Subject: Unmanned survey boat for fish and shellfish farms

Hello,

We are a small firm that builds measuring equipment to order for fish and shellfish farms. Our customers still row out to take water readings. We want an unmanned, multi-hulled electric survey boat, steered from a phone over 4G or along a stored route, with a camera view. We expect to sell five a year, each to a single customer.

It lowers our probe between its hulls to 12 m. The probe is 45 mm across and 200 mm long, runs on 24 V and RS485, and hangs on a 4 mm cable. It weighs about 1 kg today; please rate the gear for 5 kg. Among the pens the boat must do 1.0 m/s forwards or sideways without swinging round, and hold station while the probe is down.

The supply is 24 V and must give 800 W for 5 hours. Exhaust fumes and fuel spills are not acceptable near the stock.

It lives outdoors in salt water. It travels on a trailer bed of 3.4 x 2.4 m, and four people carry it, so 100 kg ready to run is the limit. It must pass over lines 0.4 m down. Keep 40 kg of buoyancy in hand for fouling and later equipment. In a chop, assume that a wave lifts any one hull with three times its fully laden share of the weight. A holed hull must not sink the boat.

Staff will reach over it from a workboat, so one emergency stop to ISO 13850 must cut every drive. Battery, fuses and winch must be reachable on the quay with hand tools.

We aim at a build cost below €45,000 a boat, with no more than €15,000 of tooling in all.

Kind regards

## Design

## What the water asks

The working estimate is 75 kg ready to run. A more cautious sum of the pieces gives 86 kg, so I size the flotation for that. 4 kg more for a heavier probe and the 40 kg reserve make 130 kg; I design for 136 kg afloat.

With four hulls, each carries 34 kg. The wave case is 3 x 34 x 9.81 = 1,000 N upward on one hull.

Moving sideways at cruising speed decides the layout.

## Choosing hulls, energy and the place of the drive

| Choice | Option | At the brief's limits | Result |
|---|---|---|---|
| Hulls | Two fixed hulls, 3 m long, 0.2 m deep | Sideways at 1 m/s: ½ x 1,025 x 1.2 m² x 1² = 615 N, so 615 W of useful power against 335 W at the shafts | Out |
| | Three swivelling hulls | A third more displacement each; steering torque rises from about 23 to 31 N m, against 33 rated | Too little margin |
| | Four swivelling hulls | Each meets the water bow first, whichever way the boat goes | Chosen |
| Energy | Lithium iron phosphate battery | 98 Wh/kg, so 4 kWh weighs 41 kg: 28 kg more, and 114 kg on the cautious sum | Over 100 kg |
| | Hydrogen fuel cell, small buffer battery | Cell, cylinder and valve 9.9 kg, battery 2.6 kg | Chosen |
| Swivel drive | In the leg's foot | The drive column is 216 mm tall; the foot is 90 mm high on its axis | Doesn't fit |
| | In the hull | 277 mm from keel to inside of deck | Chosen |

## Four hulls that pass each other

Each hull is 1,187 x 300 mm and turns about its middle. The swivels stand 890 mm from the centre, so neighbours are 890 x √2 = 1,259 mm apart. Two hulls pointing at each other still clear by 72 mm. The boat measures 2,967 x 2,080 mm with its hulls parallel, which fits the trailer. Longer legs would fit too, but would load their roots more.

## Turning a hull

A laden hull 30° off the flow asks an estimated 23 N m at 1.0 m/s. A 6 N m worm gear motor drives an 18-tooth pinion round a 108-tooth wheel. Six to one gives 36 N m, or 33 after losses, at 24°/s. The worm holds the angle without a brake.

A hull can hit a quay, so the wheel sits in a slip clutch: 2 faces x 0.28 x 4,700 N x 26.5 mm = 70 N m, or 118 N at the hull's tip. The 70 N m lie above the drive's peak of 54. An encoder on the spindle reads the true angle even after a slip.

Two 6006 bearings stand 52 mm apart. Lifting the boat by a hull's tip with 300 N gives about 180 N m, so 3.5 kN on each.

## Carrying a wave into the body

The formed deck is too soft for the swivel. An 8 mm aluminium plate under it spans 260 mm between cleats on two bulkheads. Under 1,000 N its section beside the 66 mm bore carries 51 N m on 363 mm³, about 140 MPa, half its yield.

The swivel stands 324 mm outside the leg's root, which makes 324 N m there. The hollow leg, 146 x 169 mm with 4 mm walls, sees about 2.5 MPa. Its bolts clamp steel barrels to a folded aluminium bracket, so no plastic carries the preload. The 1.5 mm gap between root and shell is filled with resin.

## Thrusters above the lines

Shallow draft calls for small propellers: 60 mm, in 76 mm nozzles. Each flooded motor gives 0.2 N m at 4,000 rpm, or 84 W. The nozzles end 90 mm under the keel and the skegs 105 mm, so the boat stands ashore on its skegs.

## Lowering the probe

The drum is only three turns wide and fourteen layers deep, so the line lays itself without a guide carriage. 42 turns x π x 120 mm = 15.8 m; three turns stay on, leaving about 15 m. The coupling slips at 8 N m, so a snagged probe draws line off at 93 N from the top layer.

## Keeping hydrogen and salt apart

Cell and cylinder lie in a ventilated aluminium box. Two fans press air through salt filters, and a duct leads the stack's exhaust overboard. About 110 m³/h carries off 900 W with a 24 K rise. Membrane vents under the lid let hydrogen out; a sensor there shuts the cylinder valve. The contactor sits in a sealed case below, in the body.

## Making five boats

| Pieces | Material | Process and what it asks |
|---|---|---|
| Hull shells, decks, body, lid | ASA | Vacuum forming on routed tools: draft, round edges |
| Legs, nozzles, propellers, skegs, duct | PA12 | Powder printing: no tool, hollow shapes allowed |
| Box, floor, corner brackets, winch cheeks | 5052 aluminium | Laser and bend: constant thickness, bend radii |
| Housings, clutch hubs | 6061 aluminium | Turning |
| Spindles, drum shaft | 316 stainless | Turning |
| Wheels, pinions | 42CrMo4, zinc plated | Turning, hobbing |
| Cleats, keel pads | ASA | Milling, then cementing to the hull |
| Cylinder saddles | PVC | Milling from plate |

The tooling limit decides this. An injection mould for a 1.2 m hull would exceed it alone; four forming shapes need only simple tools.

Fuel cell, cylinder, motors, bearings, seals, slip rings, computer, modem and camera are bought.

## Cables through turning joints

One cable runs inside each leg with 24 V and RS485. It enters the hull through the hollow spindle and a slip ring rated 10 A, against 6 A for the thruster and 3 A for the swivel. Nothing twists, so no end switches are needed.

## Assembly and service

Each swivel is built on its deck, and the deck then closes the hull with 24 seam screws and four into the cleats. Brackets and legs go on the body, then the loaded floor, the hulls and the box. On the quay, four bolts and five plugs free the box; battery, winch and all fuses but the fuel cell's lie under it.

## Check against the brief

- **Trailer:** met, 2,967 x 2,080 mm.
- **Mass, 100 kg:** met on the estimates, 75 to 86 kg; to be weighed.
- **Lines 0.4 m down:** met by estimate, 200 mm of hull plus 105 mm of skeg = 305 mm fully laden.
- **1.0 m/s forwards and sideways, holding station:** to be tested, once the hulls' drag has been set against the nozzles' thrust. Above about 1.2 m/s steering exceeds the rated torque.
- **24 V, 800 W for 5 h:** to be tested. The cylinder's 4 kWh gives exactly 5 h, with only the 0.26 kWh battery in hand. The two box fans take 0.17 kWh of that, so the usable gas and the stack's consumption must be worked out before release, and a larger cylinder chosen if they fall short.
- **No fumes or fuel spills:** met; the stack gives off air, water and a little hydrogen when it purges.
- **Probe to 12 m:** met, 15 m of line.
- **5 kg probe:** met by estimate. Lifting asks 4.2 N m of the rated 6, and the dock's spring adds to that at the top. With 22 N on the stowed probe, the end of the last centimetre would ask 6.1 N m, and an overrun to the dock's stop about 7.2. So the spring is a soft one of 1.4 mm wire, with 6 N on the stowed probe and 9 N at the stop: (49 + 9) N x 0.086 m = 5.0 N m at most, which leaves room for friction. It steadies a light probe less in a chop. The coupling slips at 8.
- **40 kg in hand:** met by estimate, 136 - 90 = 46 kg, but the hull seam is then only 25 mm above still water, so its seal has to be proved under water.
- **Wave on one hull:** to be tested. The backing plate and the leg's root have margin; the corner bracket's face beside the leg's bolts and the leg's rim round the foot opening are the thin spots. Their stresses, and the fatigue of all four, come first; whichever fails needs more thickness.
- **Holed hull:** air bags leave about 24 kg of buoyancy against a share of 21.5 kg for the light boat. Fully laden the share is 34 kg and she will heel, but by estimate not sink: the flooded hull and the one opposite then carry 24 kg each and the other two 44 kg each, and a sound hull displaces about 50 kg up to the top of its deck. Those two then float with their seams under water, and the heel can bring more weight onto them. That balance is still to be calculated; if it asks over 50 kg of a hull, the air bags have to grow. To be tested.
- **Emergency stop:** one latching button opens the supply of all drives and shuts the gas; conformity to be tested. ISO 13850 asks at least performance level c, still to be calculated for the single contactor. The button sits about 0.9 m inboard of the starboard hull's side; if staff can't reach it from the workboat, it must move.
- **Phone, stored route, camera:** equipment fitted; to be tested.
- **Salt water:** to be tested, the seals above all. Outside there is mainly stainless steel, plastic, and anodised or painted aluminium; the magnetic steel in the flooded motors relies on its epoxy.
- **Quay service:** met for battery, fuses and winch; the screws of battery and winch are undone from below, where the floor stands 460 mm above the quay. A swivel motor or clutch still means splitting a hull.
- **Cost and tooling:** not costed; bought parts, labour and the four forming tools must be priced before release. Formed shells, printed legs and folded sheet serve them.

design.py (build123d, millimetres) builds the pieces and their assembly, and ends with product, the parts list, where each made piece names the folder of its shop programs. Its other words: bodies: what moves as one, the first standing still; joins: how the copies of a body hold; joints: a tree, each at 0 in the pose drawn; stops: copies that meet at the end of a range; couples: gears, screws, belts and cables; followers: pushed along until they touch; springs: their two ends; cables: drawn only; order: each copy with the way it comes from, and how far; show: about six seconds of the product at work; digs: goes into the ground; yearly: how many are made in a year; spec: the ratings, loads, sizes and flows of such a product; drives: what moves each axis; tools: tool points with their payload; balances: it walks, flies, swims or balances. Part 1 of 5:

FILE: design.py
"""Four-hull survey vessel with swivelling hulls and a fuel cell. The bows point to -x."""

import math
from functools import cache

from build123d import *


# Layout. Hull pieces stand about the swivel axis, z = 0 on the seam; body and box pieces are square to the box.
SWIVEL_R = 890  # from the centre to each swivel
LEG_TURNS = {"bow": 180, "port": 270, "stern": 0, "starboard": 90}
BODY_TURN = 45  # the vessel runs corner first
KEEL_Z = 105  # ashore it stands on its skegs, with the nozzles 15 clear
SHEET_BEND = 2  # inside radius

HULL_L, HULL_B = 1187, 300  # over the seam strip
SHELL_H, DECK_H = 225, 55  # under and over the seam
SHELL_T, DECK_T = 3.2, 3.5
FLANGE_OUT, STRIP_T = 14.5, 2  # from the inside of the rim
SEAM_SCREW_COUNT, SEAM_SCREW_OUT, SEAM_HOLE = 24, 7.5, 5.2  # the deck comes off with the whole swivel drive on it
SEAM_NUT_D, SEAM_NUT_L, SEAM_SCREW_L, SEAM_SCREW_FLANGE = 4.6, 10.5, 8, (6.9, 0.7)  # the nuts' barrels pass through the deck, and the screws tighten on them
SEAM_GAP, SEAM_FOAM = SEAM_NUT_L - SHELL_T - DECK_T, 5.5  # the strip is squeezed by a third
SEAM_Z = KEEL_Z + SHELL_H
RIM_X, RIM_Y = HULL_L / 2 - FLANGE_OUT - STRIP_T, HULL_B / 2 - FLANGE_OUT - STRIP_T
# Inside waterlines as (z, bow, stern, half beam, fineness of the ends), and (fullness, flare) of each between rim and flat
RIM_LINE = (0, -RIM_X, RIM_X, RIM_Y, 0.36)
KEEL_LINE = (SHELL_T - SHELL_H, -400, 410, 28, -0.6)
SHELL_FULL = ((2.2, 0.08), (1.2, 0.15), (0.8, 0.1), (1.6, 0))
CROWN_LINE = (DECK_H - DECK_T, -200, 260, 54, -0.6)
DECK_FULL = ((1.4, 0.03), (0.85, 0.05), (1, 0.1), (1.3, 0))
BULKHEAD_X, BULKHEAD_T, GLUE_LINE, DECK_PLAY = 140, 5, 0.1, 1
BULKHEAD_HOLE, BULKHEAD_HOLE_Z = (140, 150, 45), -76  # wide, high, corner
HATCH_X, HATCH_D, HATCH_RIM = 202, 108, 124  # over a free bay: keel gland, thruster terminal, bilge switch and, through the bulkhead, the board's plugs
BACKING_L, BACKING_W, BACKING_T, BED_T = 276, 100, 8, 2  # bolted to both bulkheads, which take the hull's roll into the shell
BACKING_WINDOW, BACKING_WINDOWS = 56, [(-86, 0), (86, 0)]
CLEAT_SIZE, CLEAT_INSERTS = (20, 104, 20), [(0, -38), (0, 38)]
CLEAT_X = BULKHEAD_X - CLEAT_SIZE[0] / 2
CLEAT_SCREWS = [(side * CLEAT_X, y) for side in (-1, 1) for _, y in CLEAT_INSERTS]
CLEAT_INSERT_D, CLEAT_INSERT_L, CLEAT_HOLE_L, DECK_WELL, BONDED_SEAL = 8, 12, 14, 13, (11, 6.7, 1)  # the screws lie sunk in the deck, under caps
# Sections of the buoyancy bags: x, bottom, top, half widths at bottom, belly, seam and top, corner
BAG_T, BAG_BELLY_Z, KEEL_PAD_T = 0.35, -120, 14
BAG_Z = KEEL_LINE[0] + KEEL_PAD_T
FORE_BAG = ((-540, -160, 18, (13, 21, 28, 21), 6), (-450, BAG_Z, 32, (25, 50, 62, 46), 15), (-300, BAG_Z, 42, (45, 81, 100, 72), 20), (-BULKHEAD_X - BULKHEAD_T, BAG_Z, 42, (52, 99, 123, 90), 20))
AFT_BAG = ((285, BAG_Z, 42, (44, 81, 103, 66), 20), (400, BAG_Z, 32, (29, 58, 76, 50), 15), (520, -150, 16, (13, 22, 37, 24), 6))
BILGE_AT, BILGE_L = (30, -205), 20  # in the aft bulkhead
TERMINAL_AT, TERMINAL_SIZE = (-94, -45), (50, 30, 20)  # the thruster's lead ends here, behind that bulkhead
SKEG_L, SKEG_W, SKEG_T, SKEG_SECTIONS = 290, 40, 5, ((0, 280, 12), (25, 150, 12), (100, 80, 10))  # under the flange: chord, thickness
SKEG_SCREWS, SKEG_PAD_L = [(x, y) for x in (-98, 98) for y in (-9, 9)], 220

# Thruster, along its own z (aft), +y up
THRUSTER_X, PAD_R, BRACKET_T = 290, 41, 11
PROP_D, BLADES, PROP_PITCH, BLADE_T, HUB_D = 60, 5, 56, 1.8, 33
NOZZLE_OD, NOZZLE_ID, NOZZLE_FORE, NOZZLE_AFT, HUB_FORE = 76, 62, -12, 34, -10
ARM_TURNS, ARM_R, ARM_FOOT = (45, 135, 225, 315), 33, 8
ARM_Z, ARM_SEAT = -5, 35.5  # the screws into the arms
STATOR_D, STATOR_L, STATOR_Z, TUBE_D, TUBE_L = 22, 16, 3, 10, 21
CAN_D, CAN_END, SHAFT_D = 28, 28, 4
BUSH_OD, BUSH_L, BUSH_FLANGE, BUSH_FLANGE_T, END_PLAY = 5.5, 4, 9.5, 0.75, 0.5  # the play lets the nylon tube swell in water
COLLAR_D, COLLAR_L = 10, 5
COLLAR_Z = HUB_FORE - BUSH_FLANGE_T - END_PLAY - COLLAR_L
NOSE_SCREWS, PROP_SCREWS = [(-11.5, 0), (11.5, 0)], [(-8, 0), (8, 0)]
NOSE_TIP, TAIL_TIP, LEAD_R, SCREW_SEAT = -46, 48, 10, 3
PAD_SCREWS = [(x, y) for x in (6, 22) for y in (-8, 8)]  # bracket to nozzle, along the hull from the arms
KEEL_SCREWS = [(x, y) for x in (-60, 64) for y in (-8, 8)]
LEAD_X, DRAIN_X, BRACKET_X, BRACKET_L = -25, -95, 2, 156
KEEL_HOLES = [(4.5, THRUSTER_X, KEEL_SCREWS), (6, THRUSTER_X, [(LEAD_X, 0)]), (10.5, THRUSTER_X, [(DRAIN_X, 0)]), (4.5, 0, SKEG_SCREWS)]
KEEL_PAD_L, KEEL_PAD_W, KEEL_PAD_X = 184, 32, -18
INSERT_D, INSERT_L, INSERT_HOLE_L, DRAIN_SLOT = 5.6, 8, 10, (12, 5)
PILOT = 2.3  # for tapping screws of 2.9

# Swivel
BEARING_ID, BEARING_OD, BEARING_W, BEARING_SPAN, RING_OD = 30, 55, 13, 52, 40  # 6006
SEAL_ID, SEAL_W, SEAL_LEAD = 38, 8, (1.5, 3.5)  # the land's lead-in opens the lips
HOUSING_TOP, HOUSING_D, SPIGOT_D, PILOT_D, THROAT_D = DECK_H + 2, 70, 66, 52, 46
HOUSING_FLANGE_D, HOUSING_FLANGE_T, HOUSING_PCD, PLATE_PCD = 98, 5, 86, 62
BACKING_Z = DECK_H - DECK_T - BED_T - BACKING_T
UPPER_Z = HOUSING_TOP - 2 * SEAL_W - 4 - BEARING_W  # under two seals and the circlip
LOWER_Z = UPPER_Z - BEARING_SPAN
CLIP_Z, CLIP_GROOVE_D, CLIP_GROOVE_W = UPPER_Z + BEARING_W, 58, 2.2  # DIN 472
O_RING_Z, O_RING_CORD, O_GROOVE_D, O_GROOVE_W = BACKING_Z + 4.5, 2, 62.9, 2.8
PLATE_TOP, PLATE_T = LOWER_Z - 10, 4
PLATE_Z = PLATE_TOP - PLATE_T
WAIST_D, WAIST_Z = 63, PLATE_TOP + 16  # the housing is thick only round the motor plate's screws
FLANGE_D, FLANGE_Z, FLANGE_T, FLANGE_PCD, DOWEL_AT = 94, HOUSING_TOP + 2, 8, 80, (0, 28)
NECK_D, NECK_TOP, CABLE_BORE, SOCKET_THREAD_L = 30, FLANGE_Z + FLANGE_T + 10, 18.5, 15
MODULE, WHEEL_TEETH, PINION_TEETH, BACKLASH = 1.25, 108, 18, 0.1
CENTRES = MODULE * (WHEEL_TEETH + PINION_TEETH) / 2
WHEEL_TOP, WHEEL_W, WEB_T, WHEEL_RECESS, WHEEL_BORE, WHEEL_HOLE, WHEEL_HOLE_PCD = PLATE_Z - 6, 12, 4, 124, 42, 26, 95
# Two linings at 0.28 under 4.7 kN slip at 70 N m, 120 N at the hull's tip; worn by 1 they still hold 66, against the drive's peak of 54
CLUTCH_D, CLUTCH_T, LINING_T, CLUTCH_WEAR, PRESSURE_D, HUB_FLATS = 64, 4, 2, 1, 72, 36
DISC_SPRING, DISC_FITTED, DISC_COUNT = (71, 36, 2), 2.7, 3  # DIN 2093 C, each 4.6 high when free; in series
WEB_Z = WHEEL_TOP - WHEEL_W
PRESSURE_Z = WEB_Z - LINING_T - CLUTCH_T
HUB_END, FLATS_TOP = PRESSURE_Z + 0.5, PRESSURE_Z + CLUTCH_T + CLUTCH_WEAR + 0.5
SPRINGS_Z, SUPPORT_WASHER, WASHER_PILOT = PRESSURE_Z - DISC_COUNT * DISC_FITTED, (42, 30.1, 2.5), 2.5
NUT_Z, NUT_T = SPRINGS_Z - SUPPORT_WASHER[2], 7
KEY_W, KEY_H, KEY_L, KEY_DEEP, KEY_TOP = 8, 7, 20, 4, LOWER_Z - 4  # DIN 6885
KEYWAY_TO = BEARING_ID / 2 + KEY_H - KEY_DEEP + 0.3  # in the clutch's hub
ENCODER_Z, ENCODER_BORE, ENCODER_D, ENCODER_W, ENCODER_L = PRESSURE_Z - 21, 25, 51, 10, 18
READER_SIZE, READER_GAP, PIN_D, PIN_L, PIN_DEEP = (36, 20), 0.5, 3, 10, 6
READER_Y = -ENCODER_D / 2 - READER_GAP - READER_SIZE[1] / 2
SPINDLE_END = ENCODER_Z - ENCODER_L
CAPSULE_D, CAPSULE_L, CAPSULE_FLANGE, CAPSULE_FLANGE_T, CAPSULE_PCD, CAPSULE_STUB = 26, 42, 46, 2.5, 36, 8  # the hull's slip ring
HANGER_ARM, HANGER_ARM_T, ROTOR_SLEEVE_L = 14, 8, 8
CAPSULE_Z = SPINDLE_END - 2 - HANGER_ARM_T
HANGER_Y, HANGER_POST, HANGER_SHELF_T = -80, (50, 14), 4.5
READER_SCREWS, HANGER_SCREWS = [(x, READER_Y) for x in (-14, 14)], [(x, HANGER_Y) for x in (-12, 12)]
# Two dowels place the hanger on the motor plate, and the reader's back bears on two more
READER_PINS, HANGER_PINS = [(x, READER_Y - (READER_SIZE[1] + PIN_D) / 2) for x in (-14, 14)], [(x, HANGER_Y) for x in (-20, 20)]
HANGER_PIN_HOLES = (PIN_D, PIN_D + 0.1)  # the second takes up the scatter of their distance
PINION_TOP, PINION_W, PINION_HUB, PINION_HUB_L = WHEEL_TOP + 2, 15, 19, 10
MOTOR_BOX, MOTOR_END, MOTOR_D, MOTOR_L = (70, 50, 44), 22, 42, 68
MOTOR_SHAFT, MOTOR_OUT, MOTOR_BOSS = 10, 33, 20
MOTOR_KEY, MOTOR_KEY_L, MOTOR_KEY_DEEP = 3, 16, 1.8  # DIN 6885
MOTOR_KEY_Z, MOTOR_KEY_BACK = MOTOR_OUT - 1 - MOTOR_KEY_L / 2, MOTOR_SHAFT / 2 - MOTOR_KEY_DEEP + MOTOR_KEY
MOTOR_KEYWAY_TO = MOTOR_KEY_BACK + 0.2
MOTOR_HOLES = [(x, y) for x in (-41, 15) for y in (-18, 18)]
PLATE_OUTLINE = [(-36, -20), (-27, -89), (27, -89), (44, -50), (110, -50), (110, 50), (40, 50), (24, 105), (-50, 105), (-50, 50)]
BOARD_X, STANDOFF_D, STANDOFF_L, BOARD_T = 76, 4.2, 10, 1.6
ESC_X, ESC_SIZE, ESC_SCREWS = 88, (30, 56, 12), [(0, -33), (0, 33)]

# Boards: size, holes, and where each plug stands
BOARD_CORNER, BOARD_HOLE = 3, 3.2
DRIVE_BOARD = (90, 60)
DRIVE_HOLES = [(x, y) for x in (-41, 41) for y in (-26, 26)]
DRIVE_PLUGS = {"supply": (-21, -24), "thruster": (3, -24), "motor": (24, -24), "encoder": (17, 24), "limit": (-6, 24), "throttle": (-24, 24)}
POWER_BOARD = (180, 100)
POWER_HOLES = [(x, y) for x in (-86, 0, 86) for y in (-46, 46)]
BRANCHES = {"starboard": -68, "stern": -42, "port": -16, "bow": 16, "winch": 42}  # outlets along the edge
POWER_PLUGS = {"contactor": (72, 14), "battery": (72, -8), "fuel cell": (72, -26), "converter": (40, -43), "coil": (22, -43), "trunk": (-22, -43), "computer": (-50, -43), "probe": (-70, -43)}

# Body and legs
BODY_Z, SHOULDER_Z, TOP_Z = SEAM_Z + 130, SEAM_Z + 302, SEAM_Z + 330
BODY_HALF, CORNER_R, SHOULDER_W = 455, 566, 55  # to a side and to a corner's flat, at the shoulder
BODY_DRAFT, BODY_T, BODY_EDGE = 3, 4, 12
LEG_ROOT_W, FOOT_D, LEG_T, LEG_EDGE = 146, 110, 4, 8
LEG_BACK, LEG_BELLY, BELLY_Z = 25.5, 11.5, BODY_Z + 3  # slopes, and the belly's height at the root
FOOT_Z, FOOT_FLOOR_Z = SEAM_Z + DECK_H + 2.5, SEAM_Z + NECK_TOP
ROOT_T, ROOT_BOLTS = 14, [(y, z) for y in (-48, 48) for z in (-138, -40)]  # down the corner's flat from the shoulder
ROOT_NUT_D, ROOT_NUT_FLANGE, ROOT_NUT_FLANGE_T = 14, 26, 2.5  # the bolts clamp these barrels to the bracket, metal on metal
ROOT_GAP = 1.5  # takes up the scatter of print, forming and the bracket's bond; it is filled with resin once the bolts are tight
ROOT_HOLE, CORNER_HOLE, ROOT_HOLE_Z, RIB_X = 64, 50, -86, (660, 750)
CAP_D, CAP_SCREWS, CAP_SEAT = 92, [(0, -34), (0, 34)], 8
CAP_RIM_T = 14  # the leg's back is this thick round the cap, where the hull's pitching twists it
CLAMP_D, CLAMP_BORE, CLAMP_T = 91, 50, 5
CORNER_W, CORNER_ARM, CORNER_T, CORNER_BEND, CORNER_LIP, MOUNT_R = 140, 88, 4, 10, 46, 400
FLOOR_T, FLOOR_HALF, FLOOR_CORNER, FLOOR_LIP = 1.5, 455, 569, 60  # lips and beams take a slam of 5 kPa over the whole floor
FLOOR_TOP = BODY_Z + FLOOR_T
EAR_X, EAR_Y, EAR_R = 545, 80, 8  # each bracket's foot has two ears, which hold the floor right beside the ends of its lips
FLOOR_SCREWS = [(EAR_X, side * EAR_Y) for side in (-1, 1)]  # at each corner
BEAM, BEAM_L, BEAM_BEVEL, BEAM_YS = (30, 30, 2), 2 * (FLOOR_HALF - FLOOR_T), 4, (-200, 200)  # welded to the lips, and to the sheet on both sides, 30 in every 100
OPENING_XS, OPENING_Y, OPENING_EDGE, OPENING_SEAL = (-200, 325), 195, 24, 14  # the box is the cover over case and winch
BAY_X, BAY_YS = -356, (-70, 130)  # the opening runs on over the battery
EYE_OUT, EYE_ALONG, EYE_SIZE, EYE_T, EYE_SCREWS = 386, 290, (52, 10, 13), 1.5, [(-20, 0), (20, 0)]  # an eye strap on either side of each leg

# Box
BOX_L, BOX_W, BOX_H, BOX_T, BOX_LIP, BOX_WRAP = 750, 620, 273, 1.5, 20, 30
PAD_D, PAD_T, BOX_GAP = 50, 12, 10  # the pads are squeezed by a sixth
SPACER_D, SPACER_L, SPACER_HOLE = 20, BOX_GAP + BODY_T, 21  # the spacers pass through the shell, and the bolts clamp them to the brackets, metal on metal
BOX_Z, PAD_Z = TOP_Z + BOX_GAP, TOP_Z - (PAD_T - BOX_GAP) / 2
GASKET_T, GASKET_W, GASKET_LEG, GASKET_SQUEEZE = 8, 6, 18, 4  # thick, narrow and soft, so that the lid's ends stay down
LID_T, LID_OVER, LID_SKIRT, LID_LIP, LID_DRAFT, LID_CORNER, LID_EDGE = 2.5, 11, 34, 7, 3, 14, 5
LID_Z = BOX_Z + BOX_H + GASKET_T  # its underside
HOOD_W, HOOD_H, HOOD_OUT, HOOD_Z, HOOD_X = 120, 110, 36, 108, 125
VENT_SLOTS, VENT_SLOT = [HOOD_Z + 30 + 14 * k for k in range(5)], (80, 10)  # air goes in at both ends
EXHAUST_Z = 166
EXHAUST_SLOTS, EXHAUST_SLOT = [EXHAUST_Z + 14 * (k - 2.5) for k in range(6)], (104, 10)  # and out under the long side's hood
GAS_VENT, MEMBRANE_SIZE = (80, 6), (100, 18, 0.3)
GAS_VENTS = [(side * 245, 258) for side in (-1, 1)]  # behind the lid's skirt in all four corners, so hydrogen leaves at any heel; membranes keep spray out
SEAM_W, BOX_FOOT_D, BOX_FOOT_Y = 24, 16, 298
WALL_RIB, WALL_RIB_XS, WALL_RIB_Z = (8, 210), (-272, 272), 110
LATCH_XS, LATCH_W, LATCH_H, CLAW_W, LATCH_PINS = (-310, -105, 105, 310), 68, 22, 38, (-28, 28)
LATCH_TOP = BOX_H + GASKET_T - LID_SKIRT
RING_XS, RING_Z = (-320, 320), 45
SOCKET_XS, SOCKET_Z = (160, 195, 230), 68
STOP_AT = (-205, 190)  # on the far side, at the other end from purge and relief
CAMERA_AT, CAMERA_Z, CAMERA_D, CAMERA_ARM_T = (-358, 378), 38, 36, 5
TRIPOD = 6.35  # 1/4-20, ISO 1222
GLAND_X, GLAND_YS, GLAND_SLOT = -290, {"video": -215, "trunk": -181, "aerials": -147, "fuel cell": -113}, 28  # in the body's top; the box lifts off over their plugs

# Fuel system, heights over the box's floor
CYLINDER_D, CYLINDER_L, CYLINDER_AT, CYLINDER_Z, DOME_L, NECK_L = 190, 540, (-50, 165), 128, 70, 20
SADDLE_XS, SADDLE_T, SADDLE_L, RAIL_H, SADDLE_H, SADDLE_W, LINER_T = (-170, 130), 15, 560, 30, 100, 244, 3
SADDLE_SCREWS, STRAP_REACH, STRAP_T, LINER_SQUEEZE = (-260, -70, 70, 260), 110, 2.5, 0.5
CHOCK_FROM, CHOCK_TO, CHOCK_H, CHOCK_PLAY, CHOCK_SCREWS = 20, 100, 70, 2, (35, 85)  # from where each dome begins
TRAY_L, TRAY_W, TRAY_T, TRAY_LIP, TRAY_AT = 330, 150, 1.5, 15, (sum(SADDLE_XS) / 2, -125)
TRAY_WINDOW, POST_W = (120, 90, 15), 22  # the tray stands as high as the cradle, so that the exhaust runs downhill
TRAY_SCREWS = [(x - TRAY_AT[0], y) for x in SADDLE_XS for y in (-60, 60)]
CELL_SIZE, CELL_X, CELL_FEET, DAMPER_H = (196, 100, 140), 30, [(x, y) for x in (-80, 80) for y in (-35, 35)], 10
DUCT_MOUTH, DUCT_OUTLET, DUCT_T, DUCT_SEAL_W, DUCT_SEAL_T, DUCT_GAP = (190, 86), (108, 80), 3, 10, 6, 4
VANE_L, VANE_T = 40, 2
DUCT_L, DUCT_SCREW_IN, DUCT_SCREW_UP = TRAY_AT[1] - CELL_SIZE[1] / 2 + BOX_W / 2 - BOX_T - DUCT_GAP, 14, 30
VALVE_D, SOLENOID_Z, OUTLET_Z, VENT_PORT, VENT_SEAT = 38, 16, 42, 32, 20  # along the cylinder's valve, and out from its axis
RELIEF_D, RELIEF_WALL, RELIEF_BEND, RELIEF_RUN, RELIEF_REACH, RELIEF_SLOPE = 6, 1, 18, 168, 230, 25
SHELF_X, SHELF_L, SHELF_W, SHELF_Z, SHELF_WEB = -95, 330, 110, 248, 23
SHELF_UNITS = {"position": (-125, (60, 60, 10)), "modem": (-55, (48, 48, 10)), "gas": (5, (40, 50, 30)), "junction": (100, (100, 60, 28))}  # where, and how large
SHELF_Y, UNIT_SCREWS, AERIAL_UP, HANGING_SCREWS = 62, [(-15, 0), (15, 0)], 20, [(x, 14.5) for x in (-150, 0, 150)]  # the aerials look over the box's rim
FAN_SIZE, FAN_T, FAN_PITCH, FAN_Z = 92, 38, 82.5, 166  # two press 110 m3/h through filters, stack and duct: its 900 W go overboard
FILTER_SIZE, FILTER_WALL, CARTRIDGE_T = (130, 140, 56), 2, 36

# Winch, its drum along y, heights over the body's floor
# Three turns wide and fourteen layers deep, so the line runs on within 2 degrees of square and lays itself
DRUM_X, DRUM_Z, DRUM_CORE, DRUM_D, DRUM_W, DRUM_FLANGE, DRUM_HUB, DRUM_HUB_L = -62, 104, 64, 190, 12.5, 6, 32, 14
DRUM_PIN_Z = DRUM_W / 2 + DRUM_FLANGE + DRUM_HUB_L / 2
LINE_L, LINE_D, LINE_LAYERS = 15000, 4, 14
PACK_D = DRUM_CORE + 2 * LINE_LAYERS * LINE_D
GUARD_GAP, GUARD_T, GUARD_SPOKE, GUARD_WINDOW = 1.5, 2.5, (24, 5), (32, 66)  # the window's ends, in degrees under the level
WINCH_T, WINCH_BEND, CHEEK_W, CHEEK_OVER, CHEEK_FOOT = 3, 3, 110, 34, 30
CHEEK_YS, CHEEK_SCREWS = (-52, 50, 140), [(-32, 19), (32, 19)]  # outer faces: slip ring side, drive side, motor
WINCH_BASE = (-124, CHEEK_YS[0] - 4, 42, CHEEK_YS[2] + 4)
WINCH_SHAFT, WINCH_SHAFT_YS, UNIT_PITCH, UNIT_T = 12, (-70, 85), 48, 6
COUPLING_D, COUPLING_Y, SHAFT_FLAT, SHAFT_FLAT_L = 30, 70, 5, 14
COUPLING_STEPS = ((COUPLING_D, 14), (28, 8), (45, 16), (36, 6), (COUPLING_D, 14))  # jaw hub, spider, friction pack, setting nut, hub
COUPLING_L = sum(length for _, length in COUPLING_STEPS)
COUPLING_SCREW_ZS = (7, COUPLING_L - 7)
SLIP_D, SLIP_L, SLIP_SCREWS = 36, 28, [(0, -24), (0, 24)]
GUIDE_D, GUIDE_T, GUIDE_H, GUIDE_BORE, GUIDE_THROAT_Z, GUIDE_PCD = 74, 4, 26, 8, -21, 62
GUIDE_HORN, GUIDE_NOSE, GUIDE_NOSE_L = 22, 26, 7
PROBE_D, PROBE_L, PROBE_DOWN = 45, 200, 40  # its top under the floor, stowed
DOCK_L, DOCK_BORE, DOCK_MOUTH, DOCK_FLARE, DOCK_WALL, DOCK_HEAD = 110, 47, 70, 20, 3, 30
CUP_D, CUP_H, CUP_WALL, CUP_FLOOR, CUP_HOLE, CUP_PLAY, CUP_DROP = 52, 23, 1.5, 3, 12, 0.3, 12
CUP_RISE, DOCK_SPRING_L = PROBE_DOWN - CUP_FLOOR - GUIDE_H, PROBE_DOWN - CUP_FLOOR - GUIDE_T  # 14 of travel after the sensor's signal: 0.06 s at full speed
DOCK_SPRING = {"wire": 1.4, "outer": 26.2, "active_coils": 7, "free_length": 52}  # 6 N on the stowed probe, 9 at the stop: the winch lifts 5 kg within its rating
STOW_Z, STOW_L, STOW_RECESS, STOW_NUT_R = -20, 30, 0.2, 29.5
GROMMET_AT, GROMMET_D, GROMMET_BORE, GROMMET_FLANGE, GROMMET_FLANGE_T = (0, -78), 8, 5, 12, 1.8

# Battery and electronics case
BATTERY_SIZE, BATTERY_EDGE, BATTERY_AT = (181, 167, 77), 4, (-262, 30)
BATTERY_STRAP_W, BATTERY_FOOT, BATTERY_EAR, BATTERY_OUTLET_X = 40, 26, 30, 60
SWITCH_DOWN, SWITCH_SIZE = 55, 44  # the main switch stands in the body's far wall, under the stop button
LIMITER_AT, LIMITER_SIZE = (-80, 330), (80, 50, 26)
CASE_SIZE, CASE_T, CASE_X, CASE_LID = (360, 240, 88), 3, 195, 14  # it lies across the floor; its lid lifts straight out through the opening
CASE_FEET = [(x, y) for x in (-150, 150) for y in (-100, 100)]
CASE_CORNERS = [(x, y) for x in (-173, 173) for y in (-113, 113)]
CHASSIS_SIZE, CHASSIS_Z = (326, 220, 2), 18
POWER_AT, WINCH_BOARD_AT, LOW_ROW, HIGH_ROW = (-68, 25), (100, 35), 35, 68
CASE_GLANDS = {hull: (POWER_AT[0] + BRANCHES[hull], LOW_ROW) for hull in LEG_TURNS}
CASE_GLANDS |= {name: (first + 27 * k, HIGH_ROW) for first, names in ((-153, ("probe", "video", "trunk", "aerials", "stow")), (72, ("battery", "fuel cell", "winch"))) for k, name in enumerate(names)}  # either side of the drum
MODULES = {"computer": ((-95, -72), (88, 56, 28)), "modem": ((-15, -72), (54, 56, 22)), "converter": ((46, -72), (50, 56, 22)), "contactor": ((108, -58), (46, 60, 48))}


UP, DOWN = (Align.CENTER, Align.CENTER, Align.MIN), (Align.CENTER, Align.CENTER, Align.MAX)
PITCH = {3: 0.5, 4: 0.7, 5: 0.8, 6: 1.0, 8: 1.25}
CLEAR = {3: 3.4, 4: 4.5, 5: 5.5, 6: 6.6, 8: 9.0}
OVER = Rot(180, 0, 0)


def tan(angle):
    return math.tan(math.radians(angle))


def polar(radius, angle):
    return radius * math.cos(math.radians(angle)), radius * math.sin(math.radians(angle))


def circle_of(diameter, count, start=0):
    return [polar(diameter / 2, start + 360 * k / count) for k in range(count)]


def moved(spots, x=0, y=0):
    return [(a + x, b + y) for a, b in spots]


def at(spots, z):
    return [Pos(x, y, z) for x, y in spots]


def holes(d, deep, places):
    """Holes that run down the z of each place."""
    with Locations(*places):
        Cylinder(d / 2, deep, align=DOWN, mode=Mode.SUBTRACT)


def blind_threads(size, deep, places):
    """Tapped holes, drilled three pitches deeper than the thread."""
    holes(size, deep, places)
    holes(size - PITCH[size], deep + 3 * PITCH[size], places)


def turned(*outline):
    """The solid that an outline of (radius, z) sweeps about z."""
    with BuildPart() as solid:
        with BuildSketch(Plane.XZ):
            Polygon(*outline, align=None)
        revolve(axis=Axis.Z)
    return solid.part


def stack(z, *steps, bore=0):
    """Round steps of (diameter, length), one on the other from z up."""
    outline = [(bore / 2, z)]
    for d, length in steps:
        outline += [(d / 2, z), (d / 2, z := z + length)]
    return turned(*outline, (bore / 2, z))


def broken(outline, edges):
    """The outline with chamfers at the corners named in edges, {index: size}."""
    points, out = [Vector(*p) for p in outline], []
    for k, p in enumerate(points):
        near = (points[k - 1], points[(k + 1) % len(points)])
        out += [p + (q - p).normalized() * edges[k] for q in near] if k in edges else [p]
    return [(p.X, p.Y) for p in out]


def beside(line, gap):
    """The line that runs gap to the left of this one."""
    points = [Vector(*p) for p in line]
    lefts = [(b - a).normalized().rotate(Axis.Z, 90) for a, b in zip(points, points[1:])]
    corners = [p + (a + b) * (gap / (1 + a.dot(b))) for p, a, b in zip(points, lefts[:1] + lefts, lefts + lefts[-1:])]
    return [(p.X, p.Y) for p in corners]


def folded(line, thick, radius):
    """The section of a sheet that lies to the left of the line, with its bends."""
    other = beside(line, thick)
    with BuildSketch() as section:
        Polygon(*line, *other[::-1], align=None)
        for a, b, c, twin in zip(line, line[1:], line[2:], other[1:]):
            left = (Vector(*b) - Vector(*a)).cross(Vector(*c) - Vector(*b)).Z > 0
            fillet(section.vertices().sort_by_distance(b)[0], radius + thick * left)
            fillet(section.vertices().sort_by_distance(twin)[0], radius + thick * (not left))
    return section.sketch


def involute(teeth):
    """A spur gear's outline at 20 degrees, one tooth on +x."""
    pitch_r = MODULE * teeth / 2
    base, tip, root = pitch_r * math.cos(math.radians(20)), pitch_r + MODULE, pitch_r - 1.25 * MODULE
    roll = lambda r: math.degrees(math.sqrt(max(r * r / base**2 - 1, 0)) - math.acos(min(base / r, 1)))
    half = lambda r: 90 / teeth - math.degrees(BACKLASH / 2 / pitch_r) + roll(pitch_r) - roll(r)
    low = max(base, root)
    mid = (2 * low + tip) / 3 if base > root else pitch_r
    with BuildSketch() as outline:
        with BuildLine():
            for k in range(teeth):
                a = 360 * k / teeth
                for side in (-1, 1):
                    ThreePointArc(*[polar(r, a + side * half(r)) for r in (low, mid, tip)])
                    if base > root:
                        Line(polar(root, a + side * half(low)), polar(low, a + side * half(low)))
                Line(polar(tip, a - half(tip)), polar(tip, a + half(tip)))
                Line(polar(root, a + half(low)), polar(root, a + 360 / teeth - half(low)))
        make_face()
    return outline.sketch


# ---- Standard parts. A screw's origin is under its head; its shank points to -z.

CAP_HEADS = {3: (5.5, 2.5), 4: (7, 3), 5: (8.5, 4), 6: (10, 5), TRIPOD: (9.5, 4.8), 8: (13, 6)}  # diameter, key
BUTTON_HEADS = {3: (5.7, 1.65, 2), 4: (7.6, 2.2, 2.5), 5: (9.5, 2.75, 3), 6: (10.5, 3.3, 4)}  # diameter, height, key
NUTS = {4: (7, 3.2, 5), 6: (10, 5.2, 7)}  # across flats, height of the hexagon, and over all
CLINCH = {3: (4.2, 6.3, 1.5), 4: (5.4, 7.9, 2), 5: (6.4, 8.7, 2), 8: (10.5, 12.7, 5.5)}  # shank, body, height


def hexagon(flats, z, high, mode=Mode.ADD):
    with BuildSketch(Plane.XY.offset(z)) as outline:
        RegularPolygon(flats / 2, 6, major_radius=False)
    extrude(outline.sketch, amount=high, mode=mode)


@cache
def cap_screw(size, length):
    head, key = CAP_HEADS[size]
    with BuildPart() as screw:
        add(stack(-length, (size, length), (head, size)))
        hexagon(key, size / 2, size, Mode.SUBTRACT)
    return screw.part


@cache
def button_screw(size, length):
    head, high, key = BUTTON_HEADS[size]
    with BuildPart() as screw:
        add(turned((0, -length), (size / 2, -length), (size / 2, 0), (head / 2, 0), (head / 2, 0.4), (head * 0.4, high * 0.6), (head / 4, high), (0, high)))
        hexagon(key, high / 2, high, Mode.SUBTRACT)
    return screw.part


@cache
def tapping_screw(size, length):
    head, high = 1.9 * size, 0.8 * size
    with BuildPart() as screw:
        add(turned((0, -length), (size / 10, -length), (size / 2, high - length), (size / 2, 0), (head / 2, 0), (head / 2, high * 0.6), (head / 3, high), (0, high)))
        with Locations((0, 0, high), Pos(0, 0, high) * Rot(0, 0, 90)):
            Box(size, size / 4, high / 2, align=DOWN, mode=Mode.SUBTRACT)
    return screw.part


@cache
def set_screw(size, length):
    with BuildPart() as screw:
        add(turned((0, -length), (0.38 * size, -length), (size / 2, 0.12 * size - length), (size / 2, 0), (0, 0)))
        hexagon(size / 2, 0, -0.4 * length, Mode.SUBTRACT)
    return screw.part


@cache
def lock_nut(size):
    flats, high, tall = NUTS[size]
    with BuildPart() as nut:
        hexagon(flats, 0, high)
        Cylinder(0.47 * flats, tall, align=UP)
        holes(size, tall, [OVER])
    return nut.part


@cache
def clinch_nut(size):
    return stack(-0.9, (CLINCH[size][0], 0.9), CLINCH[size][1:], bore=size)


@cache
def sleeve(d, bore, length, z=0):
    """A washer, pin, insert or standoff."""
    return stack(z, (d, length), bore=bore)


BLIND_RIVET_D = 4  # body diameter
BLIND_RIVET_GRIP = 3.5  # latch and wall
BLIND_RIVET_HEAD = 8.4  # head diameter
BLIND_RIVET_RIM = 0.59  # thickness of the head's rim, over the sheet
BLIND_RIVET_CROWN = 1.7  # height of the head over the sheet
BLIND_RIVET_SINK = 0.0  # depth of the 120 degree countersink, 0 for a dome head
BLIND_RIVET_BULB = 5.8  # diameter of the set blind end
BLIND_RIVET_MANDREL = 2.45  # mandrel diameter


def make_blind_rivet_body():
    bore, back = BLIND_RIVET_MANDREL / 2, -BLIND_RIVET_GRIP
    with BuildPart() as body:
        with BuildSketch(Plane.XZ):
            with BuildLine():
                Polyline((BLIND_RIVET_HEAD / 2, BLIND_RIVET_RIM), (BLIND_RIVET_HEAD / 2, 0), (BLIND_RIVET_D / 2, -BLIND_RIVET_SINK), (BLIND_RIVET_D / 2, back))
                Spline((BLIND_RIVET_D / 2, back), (BLIND_RIVET_BULB / 2, back - 0.4 * BLIND_RIVET_D), (0.54 * BLIND_RIVET_D, back - BLIND_RIVET_D), tangents=((1, 0), (-0.2, -1)))  # swollen by the mandrel
                Polyline((0.54 * BLIND_RIVET_D, back - BLIND_RIVET_D), (bore, back - BLIND_RIVET_D), (bore, BLIND_RIVET_CROWN))
                ThreePointArc((bore, BLIND_RIVET_CROWN), (0.32 * BLIND_RIVET_HEAD, BLIND_RIVET_RIM + 0.72 * (BLIND_RIVET_CROWN - BLIND_RIVET_RIM)), (BLIND_RIVET_HEAD / 2, BLIND_RIVET_RIM))
            make_face()
        revolve(axis=Axis.Z)
    return body.part


def make_blind_rivet_mandrel():
    top, tail = 0.3 * BLIND_RIVET_CROWN, -BLIND_RIVET_GRIP - BLIND_RIVET_D
    with BuildPart() as mandrel:
        with Locations((0, 0, (top + tail) / 2)):
            Cylinder(BLIND_RIVET_MANDREL / 2, top - tail)  # broken off inside the head
        with Locations((0, 0, tail - 0.2 * BLIND_RIVET_D)):
            Cylinder(0.46 * BLIND_RIVET_D, 0.4 * BLIND_RIVET_D)
        fillet(mandrel.edges().group_by(Axis.Z)[0], 0.25 * BLIND_RIVET_D)
    return mandrel.part


@cache
def gland(thread, flats, cable):
    """Its thread points to -z."""
    with BuildPart() as body:
        add(turned((0, -8), (thread / 2, -8), (thread / 2, 0), (0.4 * flats, 0), (0.4 * flats, 5), (flats / 2, 5), (flats / 2, 16), (0.35 * flats, 21), (0, 21)))
        hexagon(flats, 0, 3.5)
        holes(cable, 29, [Pos(0, 0, 21)])
    return body.part


@cache
def gland_nut():
    with BuildPart() as nut:
        hexagon(19, 0, 2.8)
        holes(16, 2.8, [OVER])
    return nut.part


@cache
def make_sensor_nut():
    with BuildPart() as nut:
        hexagon(13, 0, 4)
        holes(8, 4, [OVER])
    return nut.part


@cache
def proximity_sensor(length):
    """Its face is at z = 0."""
    return stack(0, (8, length), (5, 4))


@cache
def make_gear_motor():
    """Its mounting face lies on z = 0, the shaft points to +z, the motor lies at -x."""
    long, wide, high = MOTOR_BOX
    with BuildPart() as motor:
        with BuildSketch():
            with Locations((MOTOR_END - long / 2, 0)):
                RectangleRounded(long, wide, 4)
        extrude(amount=-high)
        Cylinder(MOTOR_BOSS / 2, 3, align=UP)
        with Locations(Pos(MOTOR_END - long, 0, -high / 2) * Rot(0, -90, 0)):
            add(stack(0, (MOTOR_D, MOTOR_L - 12), (MOTOR_D - 6, 12)))  # can, and the cap over its Hall encoder
        holes(MOTOR_SHAFT + 0.1, high, [Pos(0, 0, 3)])
        holes(5, 9, at(MOTOR_HOLES, 0))
    return motor.part


@cache
def parallel_key(wide, high, long):
    """It lies along z, its underside on x = 0."""
    with BuildPart() as key:
        with BuildSketch(Plane.YZ):
            SlotOverall(long, wide, rotation=90)
        extrude(amount=high)
    return key.part


def keyway(wide, to):
    """Through a hub, on +x."""
    Box(to, wide, 200, align=(Align.MIN, Align.CENTER, Align.CENTER), mode=Mode.SUBTRACT)


ON_MOTOR_SHAFT = Pos(MOTOR_SHAFT / 2 - MOTOR_KEY_DEEP, 0, MOTOR_KEY_Z)


@cache
def make_gear_motor_shaft():
    """With a keyway and an M4 centre thread."""
    with BuildPart() as shaft:
        add(turned(*broken([(0, 3 - MOTOR_BOX[2]), (MOTOR_SHAFT / 2, 3 - MOTOR_BOX[2]), (MOTOR_SHAFT / 2, MOTOR_OUT), (0, MOTOR_OUT)], {2: 0.5})))
        add(ON_MOTOR_SHAFT * parallel_key(MOTOR_KEY, MOTOR_KEY, MOTOR_KEY_L), mode=Mode.SUBTRACT)
        holes(4, 10, [Pos(0, 0, MOTOR_OUT)])
    return shaft.part


@cache
def make_thumb_screw():
    return stack(-20, (4, 20), (8, 6), (16, 3.5))


def make_grommet():
    with BuildPart() as grommet:
        with Locations((0, 0, GROMMET_FLANGE_T / 2), (0, 0, -FLOOR_T - GROMMET_FLANGE_T / 2)):
            Cylinder(GROMMET_FLANGE / 2, GROMMET_FLANGE_T)
        fillet(grommet.edges(), 0.4 * GROMMET_FLANGE_T)
        Cylinder(GROMMET_D / 2, FLOOR_T, align=DOWN)
        holes(GROMMET_BORE, FLOOR_T + 2 * GROMMET_FLANGE_T, z_at(GROMMET_FLANGE_T))
        fillet(grommet.edges().filter_by(GeomType.CIRCLE).filter_by(lambda edge: abs(edge.radius - GROMMET_BORE / 2) < 0.01), 0.2 * GROMMET_FLANGE_T)
    return grommet.part


# ---- Hull


def waterlines(rim_z, flat, full, count=13):
    """Rows from the rim to the flat of the keel or the crown."""
    rows = []
    for k in range(count):
        a = math.pi / 2 * k / (count - 1)
        shares = [(1 - flare) * (1 - (1 - math.cos(a)) ** power) + flare * (1 - k / (count - 1)) for power, flare in full]
        rows.append((rim_z + (flat[0] - rim_z) * math.sin(a), *[q + (p - q) * share for p, q, share in zip(RIM_LINE[1:], flat[1:], shares)]))
    return rows


SHELL_ROWS, DECK_ROWS = waterlines(-SEAM_GAP, KEEL_LINE, SHELL_FULL), waterlines(0, CROWN_LINE, DECK_FULL)


def on_line(row, turn):
    z, bow, stern, half, fine = row
    return Vector((bow + stern) / 2 + (stern - bow) / 2 * math.cos(turn), half * math.sin(turn) * (1 - fine * math.cos(turn) ** 2), z)


def outward(rows, k, turn):
    """The normal of the hull's surface on row k."""
    along = on_line(rows[k], turn + 0.01) - on_line(rows[k], turn - 0.01)
    across = on_line(rows[min(k + 1, len(rows) - 1)], turn) - on_line(rows[max(k - 1, 0)], turn)
    return along.cross(across).normalized() * math.copysign(1, rows[-1][0])


def closed(points):
    return Wire([Edge.make_spline(points, periodic=True, parameters=list(range(len(points) + 1)))])


TURNS = [2 * math.pi * k / 48 for k in range(48)]


def bowl(rows, wall=0.0):
    """The room inside shell or deck; with wall, its outside."""
    wires = []
    for k, row in enumerate(rows):
        points = [on_line(row, turn) + outward(rows, k, turn) * wall for turn in TURNS]
        if k in (0, len(rows) - 1):
            points = [Vector(p.X, p.Y, row[0] + math.copysign(wall, row[0]) * bool(k)) for p in points]
        wires.append(closed(points))
    return Solid.make_loft(wires)


def rim(out):
    """The plan of the hull, so far outside the rim."""
    ways = [(on_line(RIM_LINE, turn + 0.01) - on_line(RIM_LINE, turn - 0.01)).normalized() for turn in TURNS]
    return Face(closed([on_line(RIM_LINE, turn) + way.rotate(Axis.Z, -90) * out for turn, way in zip(TURNS, ways)]))


SEAM_LINE = rim(SEAM_SCREW_OUT).outer_wire()
SEAM_SCREWS = [tuple(SEAM_LINE @ ((k + 0.5) / SEAM_SCREW_COUNT))[:2] for k in range(SEAM_SCREW_COUNT)]


@cache
def make_hull_shell():
    with BuildPart() as shell:
        add(bowl(SHELL_ROWS, SHELL_T))
        extrude(Pos(0, 0, -SEAM_GAP) * rim(FLANGE_OUT), amount=SHELL_T, dir=(0, 0, -1))
        add(bowl(SHELL_ROWS), mode=Mode.SUBTRACT)
        holes(SEAM_NUT_D, SHELL_T, at(SEAM_SCREWS, -SEAM_GAP))
        for d, x, spots in KEEL_HOLES:
            holes(d, 3 * SHELL_T, at(moved(spots, x), 2 * SHELL_T - SHELL_H))
    return shell.part


@cache
def make_hull_deck():
    with BuildPart() as deck:
        extrude(rim(FLANGE_OUT), amount=DECK_T, dir=(0, 0, 1))
        fillet(deck.edges().group_by(Axis.Z)[-1], DECK_T - 0.3)  # where the sheet turns down over the tool
        add(bowl(DECK_ROWS, DECK_T))
        add(bowl(DECK_ROWS), mode=Mode.SUBTRACT)
        holes(SPIGOT_D + 1, 3 * DECK_T, [Pos(0, 0, DECK_H + DECK_T)])
        holes(HATCH_D, 3 * DECK_T, [Pos(HATCH_X, 0, DECK_H + DECK_T)])
        holes(DECK_WELL, 3 * DECK_T, at(CLEAT_SCREWS, DECK_H + DECK_T))
        holes(SEAM_HOLE, DECK_T, at(SEAM_SCREWS, DECK_T))
    return deck.part


@cache
def make_seam_strip():
    """A tee of sponge: its head is the fender, its tail the seal, unbroken inboard of the screws. Drawn unsqueezed."""
    with BuildPart() as strip:
        extrude(Pos(0, 0, DECK_T - SEAM_NUT_L) * rim(FLANGE_OUT + STRIP_T), amount=SEAM_NUT_L, dir=(0, 0, 1))
        extrude(rim(FLANGE_OUT), amount=2 * SEAM_NUT_L, both=True, mode=Mode.SUBTRACT)
        extrude(Pos(0, 0, -(SEAM_GAP + SEAM_FOAM) / 2) * rim(FLANGE_OUT + STRIP_T / 2), amount=SEAM_FOAM, dir=(0, 0, 1))
        extrude(rim(0.5), amount=2 * SEAM_NUT_L, both=True, mode=Mode.SUBTRACT)
        holes(SEAM_NUT_D, SEAM_NUT_L, at(SEAM_SCREWS, DECK_T))
    return strip.part


@cache
def make_seam_nut():
    """A knurled insert, its head under the shell's flange."""
    return stack(DECK_T - SEAM_NUT_L - 1, (6.5, 1), (SEAM_NUT_D, SEAM_NUT_L), bore=3)


@cache
def make_seam_screw():
    """Its flange overhangs the nut's barrel, and holds the deck down against the foam alone."""
    with BuildPart() as screw:
        add(button_screw(3, SEAM_SCREW_L))
        add(stack(0, SEAM_SCREW_FLANGE))
    return screw.part


def bulkhead(x):
    """A ring frame that fits the shell at x, with a limber hole."""
    sides = []
    for rows, gap in ((SHELL_ROWS, GLUE_LINE), (DECK_ROWS, DECK_PLAY)):
        turns = [math.acos((2 * x - bow - stern) / (stern - bow)) for _, bow, stern, _, _ in rows]
        points = [on_line(row, turn) - outward(rows, k, turn) * gap for k, (row, turn) in enumerate(zip(rows, turns))]
        sides.append([(p.Y, p.Z) for p in points])
    bilge, camber = sides
    with BuildPart() as frame:
        with BuildSketch():
            with BuildLine():
                Spline(*bilge)
                Spline(*camber)
                Line(bilge[0], camber[0])
                Line(bilge[-1], (0, bilge[-1][1]))
                Line(camber[-1], (0, camber[-1][1]))
                mirror(about=Plane.YZ)
            make_face()
            with Locations((0, BULKHEAD_HOLE_Z)):
                RectangleRounded(*BULKHEAD_HOLE, mode=Mode.SUBTRACT)
            with Locations((0, KEEL_LINE[0])):
                Circle(8, mode=Mode.SUBTRACT)
        extrude(amount=BULKHEAD_T, dir=(0, 0, 1))
    return frame.part


@cache
def make_fore_bulkhead():
    return bulkhead(-BULKHEAD_X - BULKHEAD_T)


ON_BULKHEAD = Pos(*TERMINAL_AT, BULKHEAD_T) * Rot(0, 0, 90)


@cache
def make_aft_bulkhead():
    with BuildPart() as frame:
        add(bulkhead(BULKHEAD_X + BULKHEAD_T))
        holes(CLEAR[3], BULKHEAD_T, [ON_BULKHEAD * place for place in at(UNIT_SCREWS, 0)])
        holes(8.4, BULKHEAD_T, at([BILGE_AT], BULKHEAD_T))
    return frame.part


@cache
def make_bilge_switch():
    """Its hexagon bears on z = 0; the prism points to +z."""
    with BuildPart() as switch:
        add(turned((0, 0), (4, 0), (4, BILGE_L - 4), (0.5, BILGE_L), (0, BILGE_L)))
        hexagon(13, 0, -6)
    return switch.part


def buoyancy_bag(sections):
    """Blown up. With one in each end a flooded hull still displaces 24 kg."""
    with BuildPart() as bag:
        for skin, mode in ((0, Mode.ADD), (BAG_T, Mode.SUBTRACT)):
            for x, bottom, top, halves, corner in sections:
                side = [(half - skin, z) for half, z in zip(halves, (bottom + skin, BAG_BELLY_Z, 0, top - skin))]
                with BuildSketch(Plane.YZ.offset(min(max(x, sections[0][0] + skin), sections[-1][0] - skin))) as section:
                    Polygon(*side, *[(-y, z) for y, z in side[::-1]], align=None)
                    fillet(section.vertices(), corner - skin)
            loft(ruled=True, mode=mode)
    return bag.part


@cache
def make_fore_bag():
    return buoyancy_bag(FORE_BAG)


@cache
def make_aft_bag():
    return buoyancy_bag(AFT_BAG)


def backing_plan():
    with BuildSketch() as plan:
        RectangleRounded(BACKING_L, BACKING_W, 4)
        with Locations(*BACKING_WINDOWS):
            Circle(BACKING_WINDOW / 2, mode=Mode.SUBTRACT)
    return plan.sketch


@cache
def make_backing_plate():
    with BuildPart() as plate:
        extrude(backing_plan(), amount=BACKING_T)
        holes(SPIGOT_D, BACKING_T, [Pos(0, 0, BACKING_T)])
        add(turned((0, 0), (SPIGOT_D / 2 + 1, 0), (SPIGOT_D / 2, 1), (0, 1)), mode=Mode.SUBTRACT)  # lead-in for the O-ring
        holes(5, BACKING_T, at(circle_of(HOUSING_PCD, 6), BACKING_T))
        holes(CLEAR[6], BACKING_T, at(CLEAT_SCREWS, BACKING_T))
    return plate.part


@cache
def make_sealant_bed():
    """It seals the deck to the backing plate, and cures with the hull screwed shut, so it takes up what their heights differ by."""
    with BuildPart() as bed:
        extrude(backing_plan(), amount=BED_T)
        holes(SPIGOT_D + 1, BED_T, [OVER])
        holes(DECK_WELL, BED_T, at(CLEAT_SCREWS, BED_T))
    return bed.part


@cache
def make_cleat():
    """Cemented along the top of a bulkhead; the backing plate is bolted down on its inserts."""
    with BuildPart() as cleat:
        Box(*CLEAT_SIZE, align=DOWN)
        holes(CLEAT_INSERT_D, CLEAT_HOLE_L, at(CLEAT_INSERTS, 0))
    return cleat.part


@cache
def make_deck_cap():
    """Closes the well of a screw, all but flush. Drawn unsqueezed."""
    with BuildPart() as cap:
        add(stack(-DECK_T, (DECK_WELL + 0.5, DECK_T), (DECK_WELL + 3, 0.8)))
        holes(DECK_WELL - 1.6, DECK_T, [Pos()])
    return cap.part


def hull_pad(long, middle, screws):
    """Cemented inside the keel. Its inserts sit in blind holes behind the shell, so no screw leaks or draws one out."""
    with BuildPart() as pad:
        with BuildSketch():
            with Locations((middle, 0)):
                RectangleRounded(long, KEEL_PAD_W, 8)
        extrude(amount=KEEL_PAD_T)
        holes(INSERT_D, INSERT_HOLE_L, [place * OVER for place in at(screws, 0)])
    return pad.part

@cache
def make_keel_pad():
    with BuildPart() as pad:
        add(hull_pad(KEEL_PAD_L, KEEL_PAD_X, KEEL_SCREWS))
        holes(12, KEEL_PAD_T, [Pos(LEAD_X, 0, KEEL_PAD_T)])  # M12 x 1.5
        holes(10, KEEL_PAD_T, [Pos(DRAIN_X, 0, KEEL_PAD_T)])  # M10
        with Locations((DRAIN_X, 0, 0)):
            Box(DRAIN_SLOT[0], KEEL_PAD_W, DRAIN_SLOT[1], align=UP, mode=Mode.SUBTRACT)  # the bilge runs under the pad to the drain
    return pad.part


@cache
def make_skeg_pad():
    return hull_pad(SKEG_PAD_L, 0, SKEG_SCREWS)


@cache
def make_skeg():
    """A fin on the swivel's axis, deeper than the nozzle; its flange bears under both bulkheads."""
    with BuildPart() as skeg:
        for down, chord, thick in SKEG_SECTIONS:
            with BuildSketch(Plane.XY.offset(-SKEG_T - down)) as section:
                Polygon((chord / 2, 2), (0, thick / 2), (-chord / 2, 2), (-chord / 2, -2), (0, -thick / 2), (chord / 2, -2), align=None)
                fillet([v for v in section.vertices() if abs(v.X) > 1], 1.5)
                fillet([v for v in section.vertices() if abs(v.X) < 1], 3 * chord)
        loft(ruled=True)
        with BuildSketch():
            SlotOverall(SKEG_L, SKEG_W)
        extrude(amount=-SKEG_T)
        holes(CLEAR[4], SKEG_T, at(SKEG_SCREWS, 0))
    return skeg.part


@cache
def make_hatch():
    """A low deck plate: the ring is bonded in and its lid unscrews. Drawn as one"""
    with BuildPart() as hatch:
        add(turned((0, -3), (HATCH_D / 2 - 4, -3), (HATCH_D / 2 - 4, -12), (HATCH_D / 2 - 0.3, -12), (HATCH_D / 2 - 0.3, 0), (HATCH_RIM / 2, 0), (HATCH_RIM / 2, 0.5), (HATCH_D / 2, 1.5), (0, 1.5)))
        with Locations((0, 0, 1.5)):
            Box(30, 3, 2, align=DOWN, mode=Mode.SUBTRACT)  # slot for the key
    return hatch.part


@cache
def make_drain_plug():
    with BuildPart() as plug:
        add(turned((0, -3), (7, -3), (9, -1), (9, 0), (5, 0), (5, 17), (0, 17)))
        with BuildSketch(Plane.XY.offset(-3)):
            RegularPolygon(2.5, 6, major_radius=False)
        extrude(amount=4, mode=Mode.SUBTRACT)
    return plug.part


# ---- Thruster: a flooded outrunner in a nozzle. Its axis is z, pointing aft; y is up.

RADIAL = [Rot(0, 0, turn) * Pos(ARM_SEAT, 0, ARM_Z) * Rot(0, 90, 0) for turn in ARM_TURNS]  # z outward


@cache
def make_nozzle():
    outer, inner = NOZZLE_OD / 2, NOZZLE_ID / 2
    with BuildPart() as nozzle:
        with BuildSketch(Plane.XZ):
            with BuildLine():
                Line((inner, 2), (inner, NOZZLE_AFT))
                Line((inner, NOZZLE_AFT), (inner + 2, NOZZLE_AFT))
                TangentArc((outer, 2), (inner + 2, NOZZLE_AFT), tangent=(0, 1))
                Polyline((outer, 2), (outer, NOZZLE_FORE + 2), (outer - 1.5, NOZZLE_FORE), (inner + 3.5, NOZZLE_FORE))
                TangentArc((inner, 2), (inner + 3.5, NOZZLE_FORE), tangent=(0, -1))
            make_face()
        revolve(axis=Axis.Z)
        with BuildSketch(Plane.XZ.offset(-PAD_R)):  # the pad for the bracket
            with Locations((0, 14)):
                RectangleRounded(26, 28, 6)
        extrude(amount=PAD_R - inner + 2)
        holes(NOZZLE_ID, 2 * NOZZLE_AFT, [Pos(0, 0, NOZZLE_AFT)])
        with Locations(*[Rot(0, 0, turn) * Pos(ARM_R - 5, 0, ARM_Z + ARM_FOOT / 2) for turn in ARM_TURNS]):
            Box(10, ARM_FOOT + 0.4, 20, align=DOWN, mode=Mode.SUBTRACT)  # pockets for the arms' feet
        holes(3.2, 5, RADIAL)
        holes(6, 5, [place * OVER for place in RADIAL])
        holes(PILOT, 8, [Pos(y, PAD_R, x) * Rot(-90, 0, 0) for x, y in PAD_SCREWS])
    return nozzle.part


@cache
def make_thruster_base():
    """Hub, bearing tube and four streamlined arms."""
    with BuildPart() as base:
        add(stack(HUB_FORE, (HUB_D, -HUB_FORE), (TUBE_D + 2.5, STATOR_Z), (TUBE_D, TUBE_L - STATOR_Z)))
        for turn in ARM_TURNS:
            with BuildSketch(Plane(Rot(0, 0, turn) * Pos(0, 0, ARM_Z) * Rot(0, 90, 0))):
                SlotOverall(ARM_FOOT - 0.5, 3.5)
            extrude(amount=ARM_R - 2)
            with Locations(Rot(0, 0, turn) * Pos(ARM_R - ARM_FOOT / 2, 0, ARM_Z)):
                Box(ARM_FOOT, ARM_FOOT, ARM_FOOT)
        holes(BUSH_OD, TUBE_L - HUB_FORE, [Pos(0, 0, TUBE_L)])
        holes(5, -HUB_FORE, [Pos(0, LEAD_R, 0)])  # for the motor's lead
        holes(PILOT, ARM_SEAT - ARM_R + ARM_FOOT - 0.5, RADIAL)
        holes(PILOT, 8, [place * OVER for place in at(NOSE_SCREWS, HUB_FORE)])
    return base.part


@cache
def make_weed_guard():
    """The nose cone, with eight swept bars that lead weed past the nozzle."""
    ring, ring_z = NOZZLE_OD / 2 - 1.5, NOZZLE_FORE - 0.3
    with BuildPart() as guard:
        with BuildSketch(Plane.XZ):
            with BuildLine():
                Polyline((4, NOSE_TIP), (0, NOSE_TIP), (0, HUB_FORE), (HUB_D / 2, HUB_FORE))
                TangentArc((HUB_D / 2, HUB_FORE), (4, NOSE_TIP), tangent=(0, -1))
            make_face()
        revolve(axis=Axis.Z)
        for k in range(8):
            with BuildSketch(Plane.XZ.rotated((0, 0, 22.5 + 45 * k))):
                Polygon((3, NOSE_TIP + 2), (ring - 0.5, ring_z - 2.5), (ring - 0.5, ring_z - 1), (ring - 4, ring_z - 1), (3, NOSE_TIP + 7), align=None)
            extrude(amount=1, both=True)
        add(stack(ring_z - 3, (2 * ring, 3), bore=2 * ring - 5))
        holes(COLLAR_D + 4, 9, [Pos(0, 0, HUB_FORE)])
        with Locations((0, LEAD_R + 3, HUB_FORE)):
            Box(5, 14, 20, align=DOWN, mode=Mode.SUBTRACT)  # way for the lead
        holes(3.2, SCREW_SEAT, at(NOSE_SCREWS, HUB_FORE))
        holes(6, 40, at(NOSE_SCREWS, HUB_FORE - SCREW_SEAT))
    return guard.part
